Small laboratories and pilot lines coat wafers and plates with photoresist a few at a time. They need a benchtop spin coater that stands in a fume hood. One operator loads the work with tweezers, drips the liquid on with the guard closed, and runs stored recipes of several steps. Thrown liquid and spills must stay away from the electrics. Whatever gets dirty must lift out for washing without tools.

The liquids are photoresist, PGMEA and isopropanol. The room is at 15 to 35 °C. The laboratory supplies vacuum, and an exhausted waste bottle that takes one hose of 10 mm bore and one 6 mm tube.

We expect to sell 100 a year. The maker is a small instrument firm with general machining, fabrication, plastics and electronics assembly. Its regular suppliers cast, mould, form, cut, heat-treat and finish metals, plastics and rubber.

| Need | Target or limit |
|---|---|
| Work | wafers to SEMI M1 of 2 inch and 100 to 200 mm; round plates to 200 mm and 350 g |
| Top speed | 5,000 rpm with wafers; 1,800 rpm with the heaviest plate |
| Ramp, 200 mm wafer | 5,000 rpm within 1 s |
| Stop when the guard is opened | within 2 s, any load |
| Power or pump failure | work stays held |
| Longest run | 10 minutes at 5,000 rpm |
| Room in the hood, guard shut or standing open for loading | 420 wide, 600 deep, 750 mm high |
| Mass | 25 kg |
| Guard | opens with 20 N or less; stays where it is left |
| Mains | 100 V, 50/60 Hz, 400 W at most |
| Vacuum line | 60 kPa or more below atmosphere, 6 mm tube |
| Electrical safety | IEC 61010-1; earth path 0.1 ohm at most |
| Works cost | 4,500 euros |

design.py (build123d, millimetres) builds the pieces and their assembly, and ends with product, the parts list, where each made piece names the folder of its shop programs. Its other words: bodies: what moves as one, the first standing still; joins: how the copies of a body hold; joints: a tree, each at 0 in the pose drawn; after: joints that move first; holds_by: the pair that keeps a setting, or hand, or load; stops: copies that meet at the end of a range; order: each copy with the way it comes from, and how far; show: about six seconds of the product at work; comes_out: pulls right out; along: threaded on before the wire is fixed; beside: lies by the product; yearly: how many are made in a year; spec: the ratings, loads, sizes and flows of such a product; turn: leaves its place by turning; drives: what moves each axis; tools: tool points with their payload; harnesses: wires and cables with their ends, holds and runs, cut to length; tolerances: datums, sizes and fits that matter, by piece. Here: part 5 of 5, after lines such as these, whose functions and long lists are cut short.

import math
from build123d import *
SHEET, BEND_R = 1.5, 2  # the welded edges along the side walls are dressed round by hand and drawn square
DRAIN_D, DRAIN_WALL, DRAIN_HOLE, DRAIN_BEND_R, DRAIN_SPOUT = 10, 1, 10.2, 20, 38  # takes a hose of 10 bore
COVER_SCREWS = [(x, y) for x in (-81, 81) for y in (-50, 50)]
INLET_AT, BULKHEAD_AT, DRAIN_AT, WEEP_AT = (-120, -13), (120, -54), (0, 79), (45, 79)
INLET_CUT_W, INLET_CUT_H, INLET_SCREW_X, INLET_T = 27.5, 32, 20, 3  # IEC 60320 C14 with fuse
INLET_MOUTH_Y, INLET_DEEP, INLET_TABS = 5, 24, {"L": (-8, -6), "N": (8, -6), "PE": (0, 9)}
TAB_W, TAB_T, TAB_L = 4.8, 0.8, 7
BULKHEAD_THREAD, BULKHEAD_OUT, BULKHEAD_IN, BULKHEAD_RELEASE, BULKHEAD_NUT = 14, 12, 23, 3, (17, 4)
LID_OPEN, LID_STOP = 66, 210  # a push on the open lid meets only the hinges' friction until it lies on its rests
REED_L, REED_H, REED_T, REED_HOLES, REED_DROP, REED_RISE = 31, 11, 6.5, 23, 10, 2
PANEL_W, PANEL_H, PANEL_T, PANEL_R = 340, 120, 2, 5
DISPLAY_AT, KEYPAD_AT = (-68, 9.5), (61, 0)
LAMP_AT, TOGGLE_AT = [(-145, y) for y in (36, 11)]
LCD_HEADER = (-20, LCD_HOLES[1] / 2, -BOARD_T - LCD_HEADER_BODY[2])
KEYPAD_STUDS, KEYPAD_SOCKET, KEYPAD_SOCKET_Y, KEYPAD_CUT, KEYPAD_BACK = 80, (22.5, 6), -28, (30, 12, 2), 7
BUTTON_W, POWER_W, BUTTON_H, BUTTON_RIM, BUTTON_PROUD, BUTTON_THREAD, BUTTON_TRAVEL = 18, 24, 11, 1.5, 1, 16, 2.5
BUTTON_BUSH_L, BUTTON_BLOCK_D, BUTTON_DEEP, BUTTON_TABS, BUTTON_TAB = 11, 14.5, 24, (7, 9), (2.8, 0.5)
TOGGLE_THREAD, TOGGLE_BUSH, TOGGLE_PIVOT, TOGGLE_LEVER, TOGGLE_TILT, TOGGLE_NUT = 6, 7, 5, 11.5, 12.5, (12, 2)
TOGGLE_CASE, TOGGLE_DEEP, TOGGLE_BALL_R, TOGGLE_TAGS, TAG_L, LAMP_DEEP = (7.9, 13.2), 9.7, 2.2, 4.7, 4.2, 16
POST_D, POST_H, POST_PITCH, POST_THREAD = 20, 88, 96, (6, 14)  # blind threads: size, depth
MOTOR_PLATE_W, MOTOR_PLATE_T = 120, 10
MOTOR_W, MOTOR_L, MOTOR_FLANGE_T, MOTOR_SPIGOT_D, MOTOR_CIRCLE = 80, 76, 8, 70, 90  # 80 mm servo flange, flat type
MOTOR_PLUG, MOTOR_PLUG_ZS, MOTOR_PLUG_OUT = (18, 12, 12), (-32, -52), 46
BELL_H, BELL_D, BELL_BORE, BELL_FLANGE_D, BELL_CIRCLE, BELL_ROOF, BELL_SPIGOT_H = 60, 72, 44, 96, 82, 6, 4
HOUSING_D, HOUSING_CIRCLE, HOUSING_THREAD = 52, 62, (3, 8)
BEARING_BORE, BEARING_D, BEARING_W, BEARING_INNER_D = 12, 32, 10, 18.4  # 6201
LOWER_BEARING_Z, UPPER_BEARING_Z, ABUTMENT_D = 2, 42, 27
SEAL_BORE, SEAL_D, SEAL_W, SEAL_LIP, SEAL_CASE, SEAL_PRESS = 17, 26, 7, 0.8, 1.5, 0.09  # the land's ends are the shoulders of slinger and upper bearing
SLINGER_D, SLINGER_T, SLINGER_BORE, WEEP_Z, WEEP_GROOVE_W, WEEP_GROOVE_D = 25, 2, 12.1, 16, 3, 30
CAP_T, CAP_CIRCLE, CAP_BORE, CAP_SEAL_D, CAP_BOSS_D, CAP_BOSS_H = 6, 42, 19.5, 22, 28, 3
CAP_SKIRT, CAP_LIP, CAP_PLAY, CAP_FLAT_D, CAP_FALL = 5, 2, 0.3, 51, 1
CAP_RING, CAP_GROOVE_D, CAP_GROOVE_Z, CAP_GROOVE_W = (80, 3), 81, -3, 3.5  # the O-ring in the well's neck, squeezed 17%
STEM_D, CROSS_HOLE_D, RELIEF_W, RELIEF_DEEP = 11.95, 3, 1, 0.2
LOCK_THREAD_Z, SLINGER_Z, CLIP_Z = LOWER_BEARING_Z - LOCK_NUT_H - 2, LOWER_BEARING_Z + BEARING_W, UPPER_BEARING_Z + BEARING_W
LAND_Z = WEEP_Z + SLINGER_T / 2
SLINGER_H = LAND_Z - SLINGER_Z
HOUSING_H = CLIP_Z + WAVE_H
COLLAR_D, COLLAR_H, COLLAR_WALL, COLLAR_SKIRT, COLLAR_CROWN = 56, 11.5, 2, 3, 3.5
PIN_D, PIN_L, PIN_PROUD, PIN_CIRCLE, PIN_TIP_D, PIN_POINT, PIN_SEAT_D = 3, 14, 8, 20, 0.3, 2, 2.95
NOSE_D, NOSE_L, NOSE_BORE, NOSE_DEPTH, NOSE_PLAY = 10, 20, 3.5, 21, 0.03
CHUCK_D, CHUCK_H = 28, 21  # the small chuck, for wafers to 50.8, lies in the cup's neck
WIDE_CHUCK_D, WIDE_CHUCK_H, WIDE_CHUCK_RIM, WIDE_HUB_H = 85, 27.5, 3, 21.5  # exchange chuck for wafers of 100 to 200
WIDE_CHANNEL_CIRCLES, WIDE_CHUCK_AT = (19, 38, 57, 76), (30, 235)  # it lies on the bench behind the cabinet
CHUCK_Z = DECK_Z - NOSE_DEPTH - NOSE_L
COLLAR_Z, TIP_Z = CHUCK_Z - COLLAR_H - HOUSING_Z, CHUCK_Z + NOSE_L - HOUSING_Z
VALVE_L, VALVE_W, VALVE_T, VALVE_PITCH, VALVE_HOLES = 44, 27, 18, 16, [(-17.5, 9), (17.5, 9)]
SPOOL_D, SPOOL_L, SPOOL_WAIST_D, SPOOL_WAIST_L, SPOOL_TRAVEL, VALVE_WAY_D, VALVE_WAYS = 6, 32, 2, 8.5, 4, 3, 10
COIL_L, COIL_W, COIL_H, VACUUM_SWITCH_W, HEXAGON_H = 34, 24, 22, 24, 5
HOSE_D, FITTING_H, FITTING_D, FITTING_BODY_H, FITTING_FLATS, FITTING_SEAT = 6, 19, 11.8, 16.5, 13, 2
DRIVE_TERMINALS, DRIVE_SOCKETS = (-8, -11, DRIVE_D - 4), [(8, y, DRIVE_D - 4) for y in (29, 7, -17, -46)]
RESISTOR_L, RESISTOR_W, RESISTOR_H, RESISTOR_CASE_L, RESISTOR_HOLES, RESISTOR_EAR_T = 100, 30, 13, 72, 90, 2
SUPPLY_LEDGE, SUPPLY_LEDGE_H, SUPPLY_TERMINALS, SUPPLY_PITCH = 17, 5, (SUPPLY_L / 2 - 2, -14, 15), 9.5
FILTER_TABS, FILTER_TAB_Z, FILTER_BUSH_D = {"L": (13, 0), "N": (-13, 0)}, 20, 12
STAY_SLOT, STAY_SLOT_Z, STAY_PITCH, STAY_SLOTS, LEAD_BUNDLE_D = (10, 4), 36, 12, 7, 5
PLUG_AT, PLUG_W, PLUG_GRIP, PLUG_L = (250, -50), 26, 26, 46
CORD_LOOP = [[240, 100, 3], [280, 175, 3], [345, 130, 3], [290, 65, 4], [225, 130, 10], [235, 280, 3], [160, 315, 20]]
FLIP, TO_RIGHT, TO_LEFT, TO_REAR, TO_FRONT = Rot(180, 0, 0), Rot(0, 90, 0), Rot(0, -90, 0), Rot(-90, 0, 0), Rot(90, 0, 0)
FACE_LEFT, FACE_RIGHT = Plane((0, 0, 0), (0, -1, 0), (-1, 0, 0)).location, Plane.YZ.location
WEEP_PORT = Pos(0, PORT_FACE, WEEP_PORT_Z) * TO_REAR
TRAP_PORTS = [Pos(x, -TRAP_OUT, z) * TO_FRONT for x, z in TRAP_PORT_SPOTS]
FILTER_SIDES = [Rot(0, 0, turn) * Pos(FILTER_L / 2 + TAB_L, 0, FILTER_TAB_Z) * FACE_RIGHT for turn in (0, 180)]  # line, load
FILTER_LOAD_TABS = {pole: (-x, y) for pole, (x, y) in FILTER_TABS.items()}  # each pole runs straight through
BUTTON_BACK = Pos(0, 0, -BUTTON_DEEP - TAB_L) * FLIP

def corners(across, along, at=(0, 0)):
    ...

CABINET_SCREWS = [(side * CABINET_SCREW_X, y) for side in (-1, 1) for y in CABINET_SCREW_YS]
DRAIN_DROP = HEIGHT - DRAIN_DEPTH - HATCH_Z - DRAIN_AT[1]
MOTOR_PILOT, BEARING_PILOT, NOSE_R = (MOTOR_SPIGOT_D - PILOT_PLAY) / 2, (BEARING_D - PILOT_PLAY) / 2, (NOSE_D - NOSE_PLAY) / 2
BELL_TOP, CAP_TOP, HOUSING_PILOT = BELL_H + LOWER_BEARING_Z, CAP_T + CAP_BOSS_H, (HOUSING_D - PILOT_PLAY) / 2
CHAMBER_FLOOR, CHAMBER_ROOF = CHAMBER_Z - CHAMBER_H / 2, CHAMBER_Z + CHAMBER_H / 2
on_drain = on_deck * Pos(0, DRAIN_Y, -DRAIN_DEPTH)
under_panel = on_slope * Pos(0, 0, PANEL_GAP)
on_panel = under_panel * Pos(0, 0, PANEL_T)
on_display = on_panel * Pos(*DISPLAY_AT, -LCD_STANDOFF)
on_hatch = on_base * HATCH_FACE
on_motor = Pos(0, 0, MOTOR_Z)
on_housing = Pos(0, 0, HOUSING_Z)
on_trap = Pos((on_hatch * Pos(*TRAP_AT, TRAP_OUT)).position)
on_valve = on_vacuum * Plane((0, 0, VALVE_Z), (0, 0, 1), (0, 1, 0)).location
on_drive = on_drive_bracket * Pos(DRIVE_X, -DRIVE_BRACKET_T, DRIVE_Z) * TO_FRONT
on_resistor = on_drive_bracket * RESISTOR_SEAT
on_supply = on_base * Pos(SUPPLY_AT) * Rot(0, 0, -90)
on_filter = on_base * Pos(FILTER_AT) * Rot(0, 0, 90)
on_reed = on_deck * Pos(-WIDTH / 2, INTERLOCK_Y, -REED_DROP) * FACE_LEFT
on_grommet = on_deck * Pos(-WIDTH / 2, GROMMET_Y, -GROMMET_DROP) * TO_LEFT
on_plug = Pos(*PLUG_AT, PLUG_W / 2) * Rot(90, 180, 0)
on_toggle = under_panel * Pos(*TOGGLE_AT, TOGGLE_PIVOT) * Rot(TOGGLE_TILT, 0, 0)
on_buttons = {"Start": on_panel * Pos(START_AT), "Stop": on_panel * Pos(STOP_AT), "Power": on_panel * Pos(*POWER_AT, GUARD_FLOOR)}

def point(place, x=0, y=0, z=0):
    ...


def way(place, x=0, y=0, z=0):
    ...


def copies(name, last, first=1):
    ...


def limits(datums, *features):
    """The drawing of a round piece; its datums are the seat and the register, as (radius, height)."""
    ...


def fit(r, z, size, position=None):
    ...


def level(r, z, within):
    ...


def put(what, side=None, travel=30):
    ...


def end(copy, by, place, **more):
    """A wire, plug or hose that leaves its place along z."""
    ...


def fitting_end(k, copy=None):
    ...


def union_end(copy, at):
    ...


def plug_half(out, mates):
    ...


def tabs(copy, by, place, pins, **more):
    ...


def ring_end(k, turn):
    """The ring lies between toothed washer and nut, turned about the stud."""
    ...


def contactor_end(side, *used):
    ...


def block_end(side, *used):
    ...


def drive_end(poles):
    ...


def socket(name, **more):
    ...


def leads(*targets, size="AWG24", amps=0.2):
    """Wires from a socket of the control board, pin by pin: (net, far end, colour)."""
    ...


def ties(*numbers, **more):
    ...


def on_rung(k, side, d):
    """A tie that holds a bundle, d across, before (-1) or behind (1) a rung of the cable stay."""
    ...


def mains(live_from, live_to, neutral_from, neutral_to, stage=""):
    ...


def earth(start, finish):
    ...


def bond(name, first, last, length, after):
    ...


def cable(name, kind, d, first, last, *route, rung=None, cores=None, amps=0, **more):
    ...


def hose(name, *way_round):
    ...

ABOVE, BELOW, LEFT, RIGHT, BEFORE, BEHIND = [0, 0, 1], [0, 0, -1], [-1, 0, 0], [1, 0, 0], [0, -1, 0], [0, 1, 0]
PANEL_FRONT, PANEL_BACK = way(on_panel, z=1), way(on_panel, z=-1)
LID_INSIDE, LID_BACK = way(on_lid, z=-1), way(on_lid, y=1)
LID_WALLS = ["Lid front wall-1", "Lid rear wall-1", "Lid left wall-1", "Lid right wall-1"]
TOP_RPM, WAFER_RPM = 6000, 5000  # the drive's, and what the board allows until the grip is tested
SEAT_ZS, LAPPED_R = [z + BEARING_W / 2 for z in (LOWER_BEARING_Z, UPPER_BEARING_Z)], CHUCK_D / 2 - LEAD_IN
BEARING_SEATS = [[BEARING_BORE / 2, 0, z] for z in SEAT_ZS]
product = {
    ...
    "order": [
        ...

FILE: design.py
        {"group": "cap", "steps": [put("Bearing cap-1"), put("Cap seal-1", ABOVE), put("Well O-ring-1", BELOW)]},
        put("@cap", ABOVE, 80),  # over a fitting sleeve; it centres the loose cabinet on the spindle
        put(copies("Cap sealing washer", 4), ABOVE),
        put(copies("Cap screw", 4), ABOVE),
        put(copies("Cabinet washer", len(CABINET_SCREWS)), BELOW),
        put(copies("Cabinet screw", len(CABINET_SCREWS)), BELOW),
        {"group": "panel", "steps": [
            put("Control panel-1"),
            put([*copies("Display standoff", 4), "Earth stud-6"], PANEL_FRONT),
            put("Earth toothed washer-6", PANEL_BACK),
            put("Earth nut-6", PANEL_BACK),
            put("Display gasket-1", PANEL_FRONT),
            put("Display pane-1", PANEL_FRONT),
            put("Display bezel-1", PANEL_FRONT),
            put(copies("Bezel screw", 4), PANEL_FRONT),
            put(copies("Bezel nut", 4), PANEL_BACK),
            put(["Display board-1", "Display frame-1", "Display screen-1", *copies("Display contact strip", 2)], PANEL_BACK),
            put(copies("Display screw", 4), PANEL_BACK),
            put(["Keypad frame-1", "Keypad keys-1", "Keypad face-1"], PANEL_FRONT),
            put(copies("Keypad nut", 4), PANEL_BACK),
            put(["Power switch-1", "Power button-1", "Guard base-1", "Guard flap-1"], PANEL_FRONT, 50),
            put(["Start switch-1", "Start button-1"], PANEL_FRONT, 50),
            put(["Stop switch-1", "Stop button-1"], PANEL_FRONT, 50),
            put(copies("Button nut", 3), PANEL_BACK, 40),
            {"put": ["Vacuum toggle switch-1", "Vacuum toggle lever-1"], "path": [way(on_panel, z=-TOGGLE_BUSH), way(on_toggle, z=-20)]},
            {"put": ["Toggle nut-1"], "path": [way(on_panel, z=TOGGLE_BUSH - PANEL_T), way(on_toggle, z=20)]},
            put(["Vacuum lamp-1", "Vacuum lamp lens-1"], PANEL_FRONT),
            put("Lamp nut-1", PANEL_BACK)]},
        put("Panel gasket-1", PANEL_FRONT),
        put(copies("Panel spacer", 6), PANEL_FRONT),
        put("@panel", PANEL_FRONT, 60),
        put(copies("Panel screw", 6), PANEL_FRONT),
        put("Rear cover-1", BEHIND),
        put(copies("Cover screw", len(COVER_SCREWS)), BEHIND),
        {"group": "bowl", "steps": [put("Trap bowl-1"), put("Trap O-ring-1", ABOVE)]},
        put("@bowl", BELOW),
        put("Drain cap-1", BEHIND),
        put(["Caution label-1", "Warning label-1"], ABOVE),
        {"group": "collar", "steps": [put("Drip collar-1"), put(copies("Drive pin", 2), ABOVE)]},
        put("@collar", ABOVE, 70),
        put("Collar set screw-1", BEFORE),
        put("Chuck O-ring-1", ABOVE),
        {"group": "cup", "steps": [put("Cup-1"), put("Cup neck-1", ABOVE)]},
        put("@cup", ABOVE, 110),
        put("Splash ring-1", ABOVE, 70),
        put("Chuck-1", ABOVE, 80),
        put("Wide chuck-1", ABOVE),

        {"group": "lid", "steps": [
            put("Lid top-1"),
            *[put(wall, LID_INSIDE) for wall in LID_WALLS],
            put("Lid knob-1", RIGHT),
            put("Knob washer-1", LEFT),
            put("Knob nut-1", LEFT),
            put("Interlock magnet-1", LEFT),
            put(copies("Magnet washer", 2), LEFT),
            put(copies("Magnet lock washer", 2), LEFT),
            put(copies("Magnet screw", 2), LEFT),
            *[put([f"Hinge moving leaf-{k}", f"Hinge fixed leaf-{k}"], LID_BACK) for k in (1, 2)],
            put(copies("Hinge lock washer", 8, 5), LID_BACK),
            put(copies("Hinge lid screw", 4), LID_BACK)]},
        put("@lid", BEHIND, 60),
        put(copies("Hinge lock washer", 4), BEHIND),
        put(copies("Hinge cabinet screw", 4), BEHIND),
        put(["Mains plug-1", "Mains plug contacts-1"], ABOVE),
    ],
    "beside": ["Mains plug-1", "Mains plug contacts-1", "Wide chuck-1"],
    # Supplies: mains 100 V 3 A from the cord; 24 V 2.2 A from the power supply (Supply lead); 5 V 0.5 A from the control board.
    # Mains passes cord, fuse, filter (Inlet wires) and both poles of POWER to the terminal block (Mains feed), and from there
    # to the power supply (Supply feed) and through the contactor (Contactor links) to the servo drive (Drive feed).
    # Earth goes from the inlet to a stud of its own in the base; filter, cabinet and terminal block are bonded to three more.
    # The terminal block earths control panel, power supply and servo drive, and the drive the motor.
    # Motor, 3.1 A: on the servo drive (Motor cable, Encoder cable), which takes its speed and its gain set from the board (Drive signal cable).
    # Braking resistor, 6.3 A in pulses: on the chopper of the drive's link, which opens at 190 V (Resistor leads).
    # Contactor coil, 24 V 0.13 A, in series with the resistor's thermostat (Coil lead): it stays on from POWER until the drive faults.
    # Lid switch (Interlock lead) and STOP (Button leads) in series feed the drive's SS1 input (Safe stop cable): when either opens,
    # the drive brakes by itself at its stop torque, set to 0.45 N m, which the chuck's grip carries: in 0.7 s with a 200 mm wafer from 6000 rpm,
    # and in 1.2 s with the rated load from 2190 rpm. The drive takes the torque off at rest, or after 3.5 s.
    # Until the grip is tested, the board allows wafers only 5000 rpm and the heaviest plate 1800.
    # Valve, 24 V 0.17 A to vent, and vacuum switch: an output and an input of the board (Vacuum leads, with a plug pair to the Switch tail).
    # Toggle and lamp (Toggle leads), START (Button leads), display and keypad (ribbons): on the board.
    # All wires of the control panel have slack to lift it 120 mm and turn it over. What ends on the rear wall is plugged through the open hatch.
    "harnesses": [
        hose("Spindle hose", fitting_end(1), fitting_end(2), 210, [-112, 50, 194]),  # it falls all the way
        hose("Weep hose", end("Weep fitting-1", "fitting", on_housing * WEEP_PORT * Pos(0, 0, FITTING_H)), union_end("Weep outlet-1", WEEP_AT), 122),  # and so does this
        hose("Trap hose", fitting_end(3), fitting_end(4), 290, [-50, 80, 140], [40, 85, 110]),
        hose("Inlet hose", fitting_end(5, "Check fitting-1"), union_end("Vacuum inlet-1", BULKHEAD_AT), 98),
        {"name": "Inlet wires", "after": "Board screw-1",
         "ends": {"inlet": tabs("Mains inlet-1", "spade 4.8", on_hatch * Pos(*INLET_AT, -INLET_DEEP - TAB_L) * FLIP, {k: (x, -y) for k, (x, y) in INLET_TABS.items()}, after="@cabinet"),
                  "filter": tabs("Mains filter insert-1", "spade 4.8", on_filter * FILTER_SIDES[0], FILTER_TABS),
                  "base": ring_end(1, 90)},
         "runs": [{"via": ["inlet", 120, [95, 118, 78], [66, 158, 64], "filter"], "cover": "sleeve"}, ["inlet", 150, "base"]],
         "wires": [*mains("inlet.L", "filter.L", "inlet.N", "filter.N"), earth("inlet.PE", "base.1")]},
        bond("Filter bond", ring_end(2, 90), end("Mains filter-1", "spade 4.8", on_filter * FILTER_SIDES[0]), 95, "Board screw-1"),
        bond("Cabinet bond", ring_end(3, 180), ring_end(5, 180), 150, "@cabinet"),
        bond("Terminal bond", ring_end(4, 0), block_end(-1, 5), 55, "Board screw-1"),
        {"name": "Contactor links", "after": "Board screw-1",
         "ends": {"block": block_end(-1, 2, 4), "contactor": contactor_end(-1, 1, 2)},
         "runs": [["block", 75, [55, -235, 68], "contactor"]],
         "wires": mains("block.2", "contactor.2", "block.4", "contactor.1", "2")},
        {"name": "Mains feed", "after": "Board screw-1",
         "ends": {"filter": tabs("Mains filter insert-1", "spade 4.8", on_filter * FILTER_SIDES[1], FILTER_LOAD_TABS),
                  "power": tabs("Power switch-1", "spade 2.8", on_buttons["Power"] * BUTTON_BACK, dict(zip("1234", corners(*BUTTON_TABS)))),
                  "block": block_end(-1, 1, 3, 6),
                  "panel": ring_end(6, 90)},
         "holds": {**ties(1, 2, 3), **ties(10, after="@cabinet"), "y": {"at": [125, -262, 70], "along": ABOVE}, "z": {"at": [128, -235, 155], "along": [0, 0.6, 0.8]}},
         "runs": [["filter", 65, "t1"], {"via": ["t1", 105, "t2", 115, "t3", 95, "y", 42, "t10", 60, "z", 180, [85, -200, 175], "power"], "cover": "sleeve"}, ["z", 230, [50, -235, 175], "panel"],
                  {"via": ["y", 120, "block"], "cover": "sleeve"}],
         "wires": [*mains("filter.L", "power.1", "filter.N", "power.3", "1"), *mains("power.2", "block.1", "power.4", "block.3", "2"), earth("block.6", "panel.1")]},
        {"name": "Supply feed", "after": "Board screw-1",
         "ends": {"block": block_end(1, 1, 3, 5),
                  "supply": end("Supply terminals-1", "ferrule", on_supply * Pos(SUPPLY_TERMINALS) * Pos(0, SUPPLY_PITCH) * FACE_RIGHT, pitch=SUPPLY_PITCH)},
         "holds": ties(4),
         "runs": [{"via": ["supply", 90, "t4", 110, "block"], "cover": "sleeve"}],
         "wires": [*mains("block.1", "supply.3", "block.3", "supply.2", "2"), earth("block.5", "supply.1")]},
        {"name": "Drive feed", "after": "Board screw-1",
         "ends": {"contactor": contactor_end(1, 1, 2), "block": block_end(1, 6), "drive": drive_end("mains")},
         "holds": {"y": {"at": [95, -130, 90], "along": [0.6, 0, 0.8]}},
         "runs": [["block", 75, "y"], {"via": ["contactor", 57, "y"], "cover": "sleeve"}, {"via": ["y", 105, "drive"], "cover": "sleeve"}],
         "wires": [*mains("contactor.2", "drive.3", "contactor.1", "drive.2", "3"), earth("block.6", "drive.1")]},
        cable("Motor cable", "4x0.5 screened cable", 6.2, drive_end("motor"),
              end("Servo motor case-1", "Mini-Fit 2x2", on_motor * Pos(0, -MOTOR_PLUG_OUT, MOTOR_PLUG_ZS[0]) * TO_FRONT), 115, "stay", 88, rung=(3, 1),
              cores={"U": "red", "V": "white", "W": "black", "PE": "green-yellow"}, amps=3.1, after="Board screw-1"),
        cable("Encoder cable", "4x0.14 screened cable", 4.8, end("Servo drive-1", "Micro-Fit 2x2", on_drive * Pos(DRIVE_SOCKETS[-1])),
              end("Servo motor case-1", "Micro-Fit 2x2", on_motor * Pos(0, -MOTOR_PLUG_OUT, MOTOR_PLUG_ZS[1]) * TO_FRONT), 125, "stay", 100, rung=(1, 1),
              cores={"E5V": "red", "E0V": "black", "DATA+": "blue", "DATA-": "violet"}, amps=0.1, after="Board screw-1"),
        cable("Drive signal cable", "7x0.14 screened cable", 5.4, socket("drive"), end("Servo drive-1", "Micro-Fit 2x4", on_drive * Pos(DRIVE_SOCKETS[1])),
              145, "stay", 130, rung=(6, -1),
              cores={"+24V": "red", "GND": "black", "PULSE": "yellow", "SERVO_ON": "white", "ALARM": "blue", "STILL": "grey", "GAIN": "green"}, amps=0.05, after="Board screw-1"),
        cable("Safe stop cable", "3x0.14 screened cable", 4.4, socket("safe stop"), end("Servo drive-1", "Micro-Fit 3", on_drive * Pos(DRIVE_SOCKETS[2])),
              162, "stay", 130, rung=(5, -1), cores={"SS1A": "brown", "SS1B": "green", "GND": "white"}, amps=0.02, after="Board screw-1"),
        {"name": "Resistor leads", "after": "Board screw-1",
         "ends": {"resistor": end("Braking resistor core-1", "lead", on_resistor * Pos(-RESISTOR_CASE_L / 2, -RESISTOR_W / 4, RESISTOR_H / 2) * FACE_LEFT, pitch=4),
                  "drive": drive_end("resistor")},
         "holds": ties(11),
         "runs": [["resistor", 43, "t11", 90, "drive"]],
         "wires": [[net, f"resistor.{k}", f"drive.{k}", "AWG18 white silicone 600 V", 1] for k, net in enumerate(("DC+", "BRAKE"), 1)]},
        {"name": "Supply lead", "after": "Board screw-1",
         "ends": {"board": socket("supply"),
                  "supply": end("Supply terminals-1", "ferrule", on_supply * Pos(SUPPLY_TERMINALS) * Pos(0, -1.5 * SUPPLY_PITCH) * FACE_RIGHT, pitch=SUPPLY_PITCH)},
         "runs": [{"via": ["board", 100, "supply"], "cover": "sleeve"}],
         "wires": leads(("+24V_IN", "supply.1", "red"), ("GND", "supply.2", "black"), size="AWG22", amps=1)},
        {"name": "Coil lead", "after": "Board screw-1",
         "ends": {"board": socket("coil"), "coil": contactor_end(1, 4, 5),
                  "thermostat": end("Braking resistor core-1", "lead", on_resistor * Pos(RESISTOR_CASE_L / 2, -RESISTOR_W / 4, RESISTOR_H / 2) * FACE_RIGHT, pitch=2)},
         "holds": {**on_rung(2, -1, LEAD_BUNDLE_D), **ties(12), "y": {"at": [78, -122, 70], "along": RIGHT}},
         "runs": [{"via": ["board", 90, "stay", 37, "y"], "cover": "sleeve"}, ["y", 50, "coil"], ["y", 125, "t12", 120, [87, 0, 155], "thermostat"]],
         "wires": [*leads(("+24V", "thermostat.1", "red PTFE"), ("COIL", "coil.5", "blue PTFE")), ["COOL", "thermostat.2", "coil.4", "AWG24 red PTFE", 0.2]]},
        {"name": "Vacuum leads", "after": "Board screw-1",
         "ends": {"board": socket("vacuum"),
                  "valve": end("Solenoid valve-1", "lead", on_valve * Pos(VALVE_L / 2 + COIL_L - 8, COIL_W / 2, 6) * TO_REAR, pitch=2),
                  "switch": plug_half(BEFORE, "Switch tail.plug")},
         "holds": {**ties(5, 6), "y": {"at": [-68, 66, 70], "along": ABOVE}},
         "runs": [["board", 95, "t6", 88, [-62.5, -48, 28], "t5", 90, "y", 90, "valve"], ["y", 60, "switch"]],
         "wires": leads(("+24V", "valve.1", "red"), ("VALVE", "valve.2", "blue"), ("VAC_OK", "switch.1", "yellow"), ("GND", "switch.2", "black"))},
        {"name": "Switch tail", "after": "@cabinet",
         "ends": {"plug": plug_half(BEHIND, "Vacuum leads.switch"),
                  "switch": end("Vacuum switch-1", "lead", on_trap * TRAP_PORTS[2] * Pos(0, -VACUUM_SWITCH_W / 2, 22) * TO_FRONT, pitch=2)},
         "runs": [["plug", 100, "switch"]],
         "wires": [["VAC_OK", "plug.1", "switch.1", "AWG24 yellow", 0.1], ["GND", "plug.2", "switch.2", "AWG24 black", 0.1]]},
        {"name": "Interlock lead", "after": "@cabinet",
         "ends": {"board": socket("lid", fitted_in_place=True),
                  "switch": end("Interlock switch-1", "lead", on_reed * Pos(-REED_L / 2, REED_RISE, REED_T / 2) * TO_LEFT * Rot(0, 0, 90), pitch=1.4)},
         "holds": {**ties(7, 8), "g": {"by": "Grommet-1", "at": point(on_grommet, z=-SHEET / 2), "along": RIGHT}},
         "runs": [["switch", 26, "g", 55, "t7", 145, "t8", 110, "board"]],
         "wires": leads(("+24V", "switch.1", "black"), ("LID", "switch.2", "black"))},
        cable("Display ribbon", "ribbon 16-way", None, socket("display"), end("Display board-1", "Dupont 16", on_display * Pos(LCD_HEADER) * FLIP), 340, after="@cabinet"),
        cable("Keypad ribbon", "ribbon 8-way", None, socket("keypad"),
              end("Keypad frame-1", "JST XH 8", on_panel * Pos(KEYPAD_AT) * Pos(0, KEYPAD_SOCKET_Y, -KEYPAD_BACK) * FLIP), 335, after="@cabinet"),
        {"name": "Toggle leads", "after": "@cabinet",
         "ends": {"board": socket("toggle"),
                  "toggle": tabs("Vacuum toggle switch-1", "solder", under_panel * Pos(*TOGGLE_AT, -TOGGLE_DEEP - TAG_L) * FLIP, {"1": (0, TOGGLE_TAGS), "2": (0, 0)}),
                  "lamp": end("Vacuum lamp-1", "lead", on_panel * Pos(*LAMP_AT, -LAMP_DEEP) * FLIP, pitch=2)},
         "holds": {**ties(9), "y": {"at": [-150, -205, 180], "along": ABOVE}},
         "runs": [{"via": ["board", 105, "t9", 58, "y"], "cover": "spiral"}, ["y", 195, [-115, -250, 190], "toggle"], ["y", 210, [-130, -140, 220], "lamp"]],
         "wires": leads(("VAC_ON", "toggle.1", "yellow"), ("GND", "toggle.2", "black"), ("+24V", "lamp.1", "red"), ("LAMP", "lamp.2", "blue"))},
        {"name": "Button leads", "after": "@cabinet",
         "ends": {"board": socket("buttons"),
                  **{name.lower(): end(f"{name} switch-1", "solder", on_buttons[name] * BUTTON_BACK * Pos(0, BUTTON_TABS[1] / 2), pitch=BUTTON_TABS[0])
                     for name in ("Start", "Stop")}},
         "holds": {**on_rung(4, -1, LEAD_BUNDLE_D), "y": {"at": [115, -140, 190], "along": ABOVE}},
         "runs": [{"via": ["board", 125, "stay", 225, [90, -142, 108], [145, -175, 135], "y"], "cover": "sleeve"},
                  {"via": ["y", 100, "start"], "cover": "sleeve"}, {"via": ["y", 105, "stop"], "cover": "sleeve"}],
         "wires": leads(("START", "start.1", "yellow"), ("GND", "start.2", "black"), ("LID", "stop.1", "orange"), ("SAFE", "stop.2", "violet"))},
        cable("Mains cord", "3x0.75 mains cable", 6.2, end("Mains plug-1", "mould", on_plug * Pos(0, 0, PLUG_L)),
              end("Mains inlet-1", "C13", on_hatch * Pos(INLET_AT) * Pos(0, INLET_MOUTH_Y, INLET_T)), 1000, *CORD_LOOP,
              cores={"L": "black", "N": "white", "PE": "green-yellow"}, amps=3),
    ],
    "show": [
        {"move": {"valve": SPOOL_TRAVEL}, "seconds": 0.2},
        {"move": {"vacuum toggle": 2 * TOGGLE_TILT, "valve": 0}, "seconds": 0.4},
        {"move": {"lid": -LID_OPEN}, "seconds": 1.2},
        {"move": {"start": BUTTON_TRAVEL}, "seconds": 0.2},
        {"move": {"start": 0}, "seconds": 0.2},
        {"move": {"spin": 1800}, "seconds": 2},
        {"move": {"lid": 0}, "seconds": 1.2},
        {"move": {"vacuum toggle": 0, "valve": SPOOL_TRAVEL}, "seconds": 0.4},
    ],
    "tolerances": {
        "Spindle": {"general": "ISO 2768-mK", "datums": [[(BEARING_BORE + SEAL_BORE) / 4, 0, LAND_Z], BEARING_SEATS[0]],
                    "features": [*[{"at": seat, "size": [0, 0.009], "position": 0.01, "ra": 0.4} for seat in BEARING_SEATS],  # up to the top of k5
                                 {"at": [SEAL_BORE / 2, 0, CHAMBER_ROOF], "size": "h8", "position": 0.02, "ra": 0.4},
                                 {"at": [STEM_D / 2, 0, HOUSING_H + CAP_T], "size": "h8", "position": 0.02, "ra": 0.4},
                                 {"at": [NOSE_R, 0, TIP_Z - NOSE_L], "size": "h6", "position": 0.01, "ra": 0.4}]},
        "Spindle housing": limits([(BEARING_D, 0), (BEARING_D / 2, SEAT_ZS[0])], fit(BEARING_D / 2, SEAT_ZS[0], "H6"),
                                  fit(BEARING_D / 2, SEAT_ZS[1], "H7", 0.02),  # the upper ring slides
                                  fit(SEAL_D / 2, CHAMBER_FLOOR - SEAL_W / 2, "H8", 0.05), fit(SEAL_D / 2, CHAMBER_ROOF + SEAL_W / 2, "H8", 0.05),
                                  fit(HOUSING_PILOT, CLIP_Z, "h8", 0.05), level(CAP_CIRCLE / 2, HOUSING_H, 0.1)),
        "Coupling housing": limits([(BELL_D / 2, 0), (MOTOR_PILOT, -BELL_SPIGOT_H / 2)], fit(MOTOR_PILOT, -BELL_SPIGOT_H / 2, "h7"),
                                   fit(BEARING_PILOT, BELL_H + LOWER_BEARING_Z / 2, "h7", 0.03), level(BEARING_D, BELL_H, 0.03)),
        "Motor plate": limits([(POST_PITCH / 2, 0), (MOTOR_SPIGOT_D / 2, MOTOR_PLATE_T / 2)], fit(MOTOR_SPIGOT_D / 2, MOTOR_PLATE_T / 2, "H7")),
        "Bearing cap": limits([(CAP_CIRCLE / 2, 0), (HOUSING_D / 2, -CAP_SKIRT / 2)], fit(HOUSING_D / 2, -CAP_SKIRT / 2, "H8"),
                              fit(CAP_GROOVE_D / 2, CAP_GROOVE_Z + CAP_GROOVE_W / 2, "h9", 0.05), fit(CAP_SEAL_D / 2, CAP_T, "H8", 0.05)),
        "Slinger": limits([(SEAL_BORE / 2 - 1, 0), (SLINGER_BORE / 2, SLINGER_T)], level(SEAL_BORE / 2 - 1, SLINGER_H, 0.005)),
        "Drip collar": limits([(PIN_CIRCLE / 2, 0), (NOSE_D / 2, COLLAR_CROWN)], fit(NOSE_D / 2, COLLAR_CROWN, "H7", 0.02), level(LAPPED_R, COLLAR_H, 0.005)),
        "Chuck": limits([(LAPPED_R, 0), (NOSE_D / 2, NOSE_L / 2)], fit(NOSE_D / 2, NOSE_L / 2, "H8", 0.02), level(LAPPED_R, CHUCK_H, 0.01)),
        "Wide chuck": limits([(LAPPED_R, 0), (NOSE_D / 2, NOSE_L / 2)], fit(NOSE_D / 2, NOSE_L / 2, "H7", 0.02), level(WIDE_CHUCK_D / 2 - 1, WIDE_CHUCK_H, 0.005)),
    },
    "spec": {
        "grams": 20000,
        "volts": 100, "watts": 300, "rpm": WAFER_RPM, "wafer": 200, "range_c": [15, 35], "mbar": 300,
        "mates": [["Chuck-1", "wafer chuck 50.8", [0, 0, CHUCK_Z + CHUCK_H], ABOVE], ["Wide chuck-1", "wafer chuck 100", [*WIDE_CHUCK_AT, WIDE_CHUCK_H], ABOVE],
                  ["Spindle housing-1", "G1/8"], ["Trap head-1", "G1/8"], ["Motor plate-1", f"PCD {MOTOR_CIRCLE}"]],
        "vacuum": ["Chuck-1", "Wide chuck-1", "Spindle-1", "Spindle housing-1", "Trap head-1", "Trap bowl-1", "Dip tube-1"],
        "wetted": ["Cup-1", "Splash ring-1", "Well-1", "Drain pipe-1", "Chuck-1", "Wide chuck-1", "Spindle-1", "Drip collar-1", "Chuck O-ring-1",
                   "Spindle housing-1", "Trap head-1", "Trap bowl-1", "Trap O-ring-1", "Dip tube-1", "Cup neck-1", "Well neck-1", "Well O-ring-1",
                   "Bearing cap-1", "Slinger-1", *copies("Shaft seal", 2), *copies("Push-in fitting", 4), *copies("Drive pin", 2),
                   "Cap seal-1", *copies("Cap sealing washer", 4), "Weep fitting-1", "Weep outlet-1"],
        "meets": ["photoresist", "PGMEA", "isopropanol"],
        "flows": [{"of": "air", "bar": -0.7, "in": [0, 0, CHUCK_Z + NOSE_L - 2], "out": point(on_hatch, *BULKHEAD_AT, BULKHEAD_OUT - 2),
                   "open": {"valve": 0}, "shut": {"valve": SPOOL_TRAVEL}, "bore": 2}],
        "loads": [{"joint": "spin", "newton_metres": 1.9},
                  {"on": "Drain pipe-1", "newtons": 60, "way": BEFORE, "at": point(on_drain, 0, DRAIN_BEND_R + DRAIN_SPOUT, -DRAIN_DROP)}],  # a hose is pushed on
    },
}
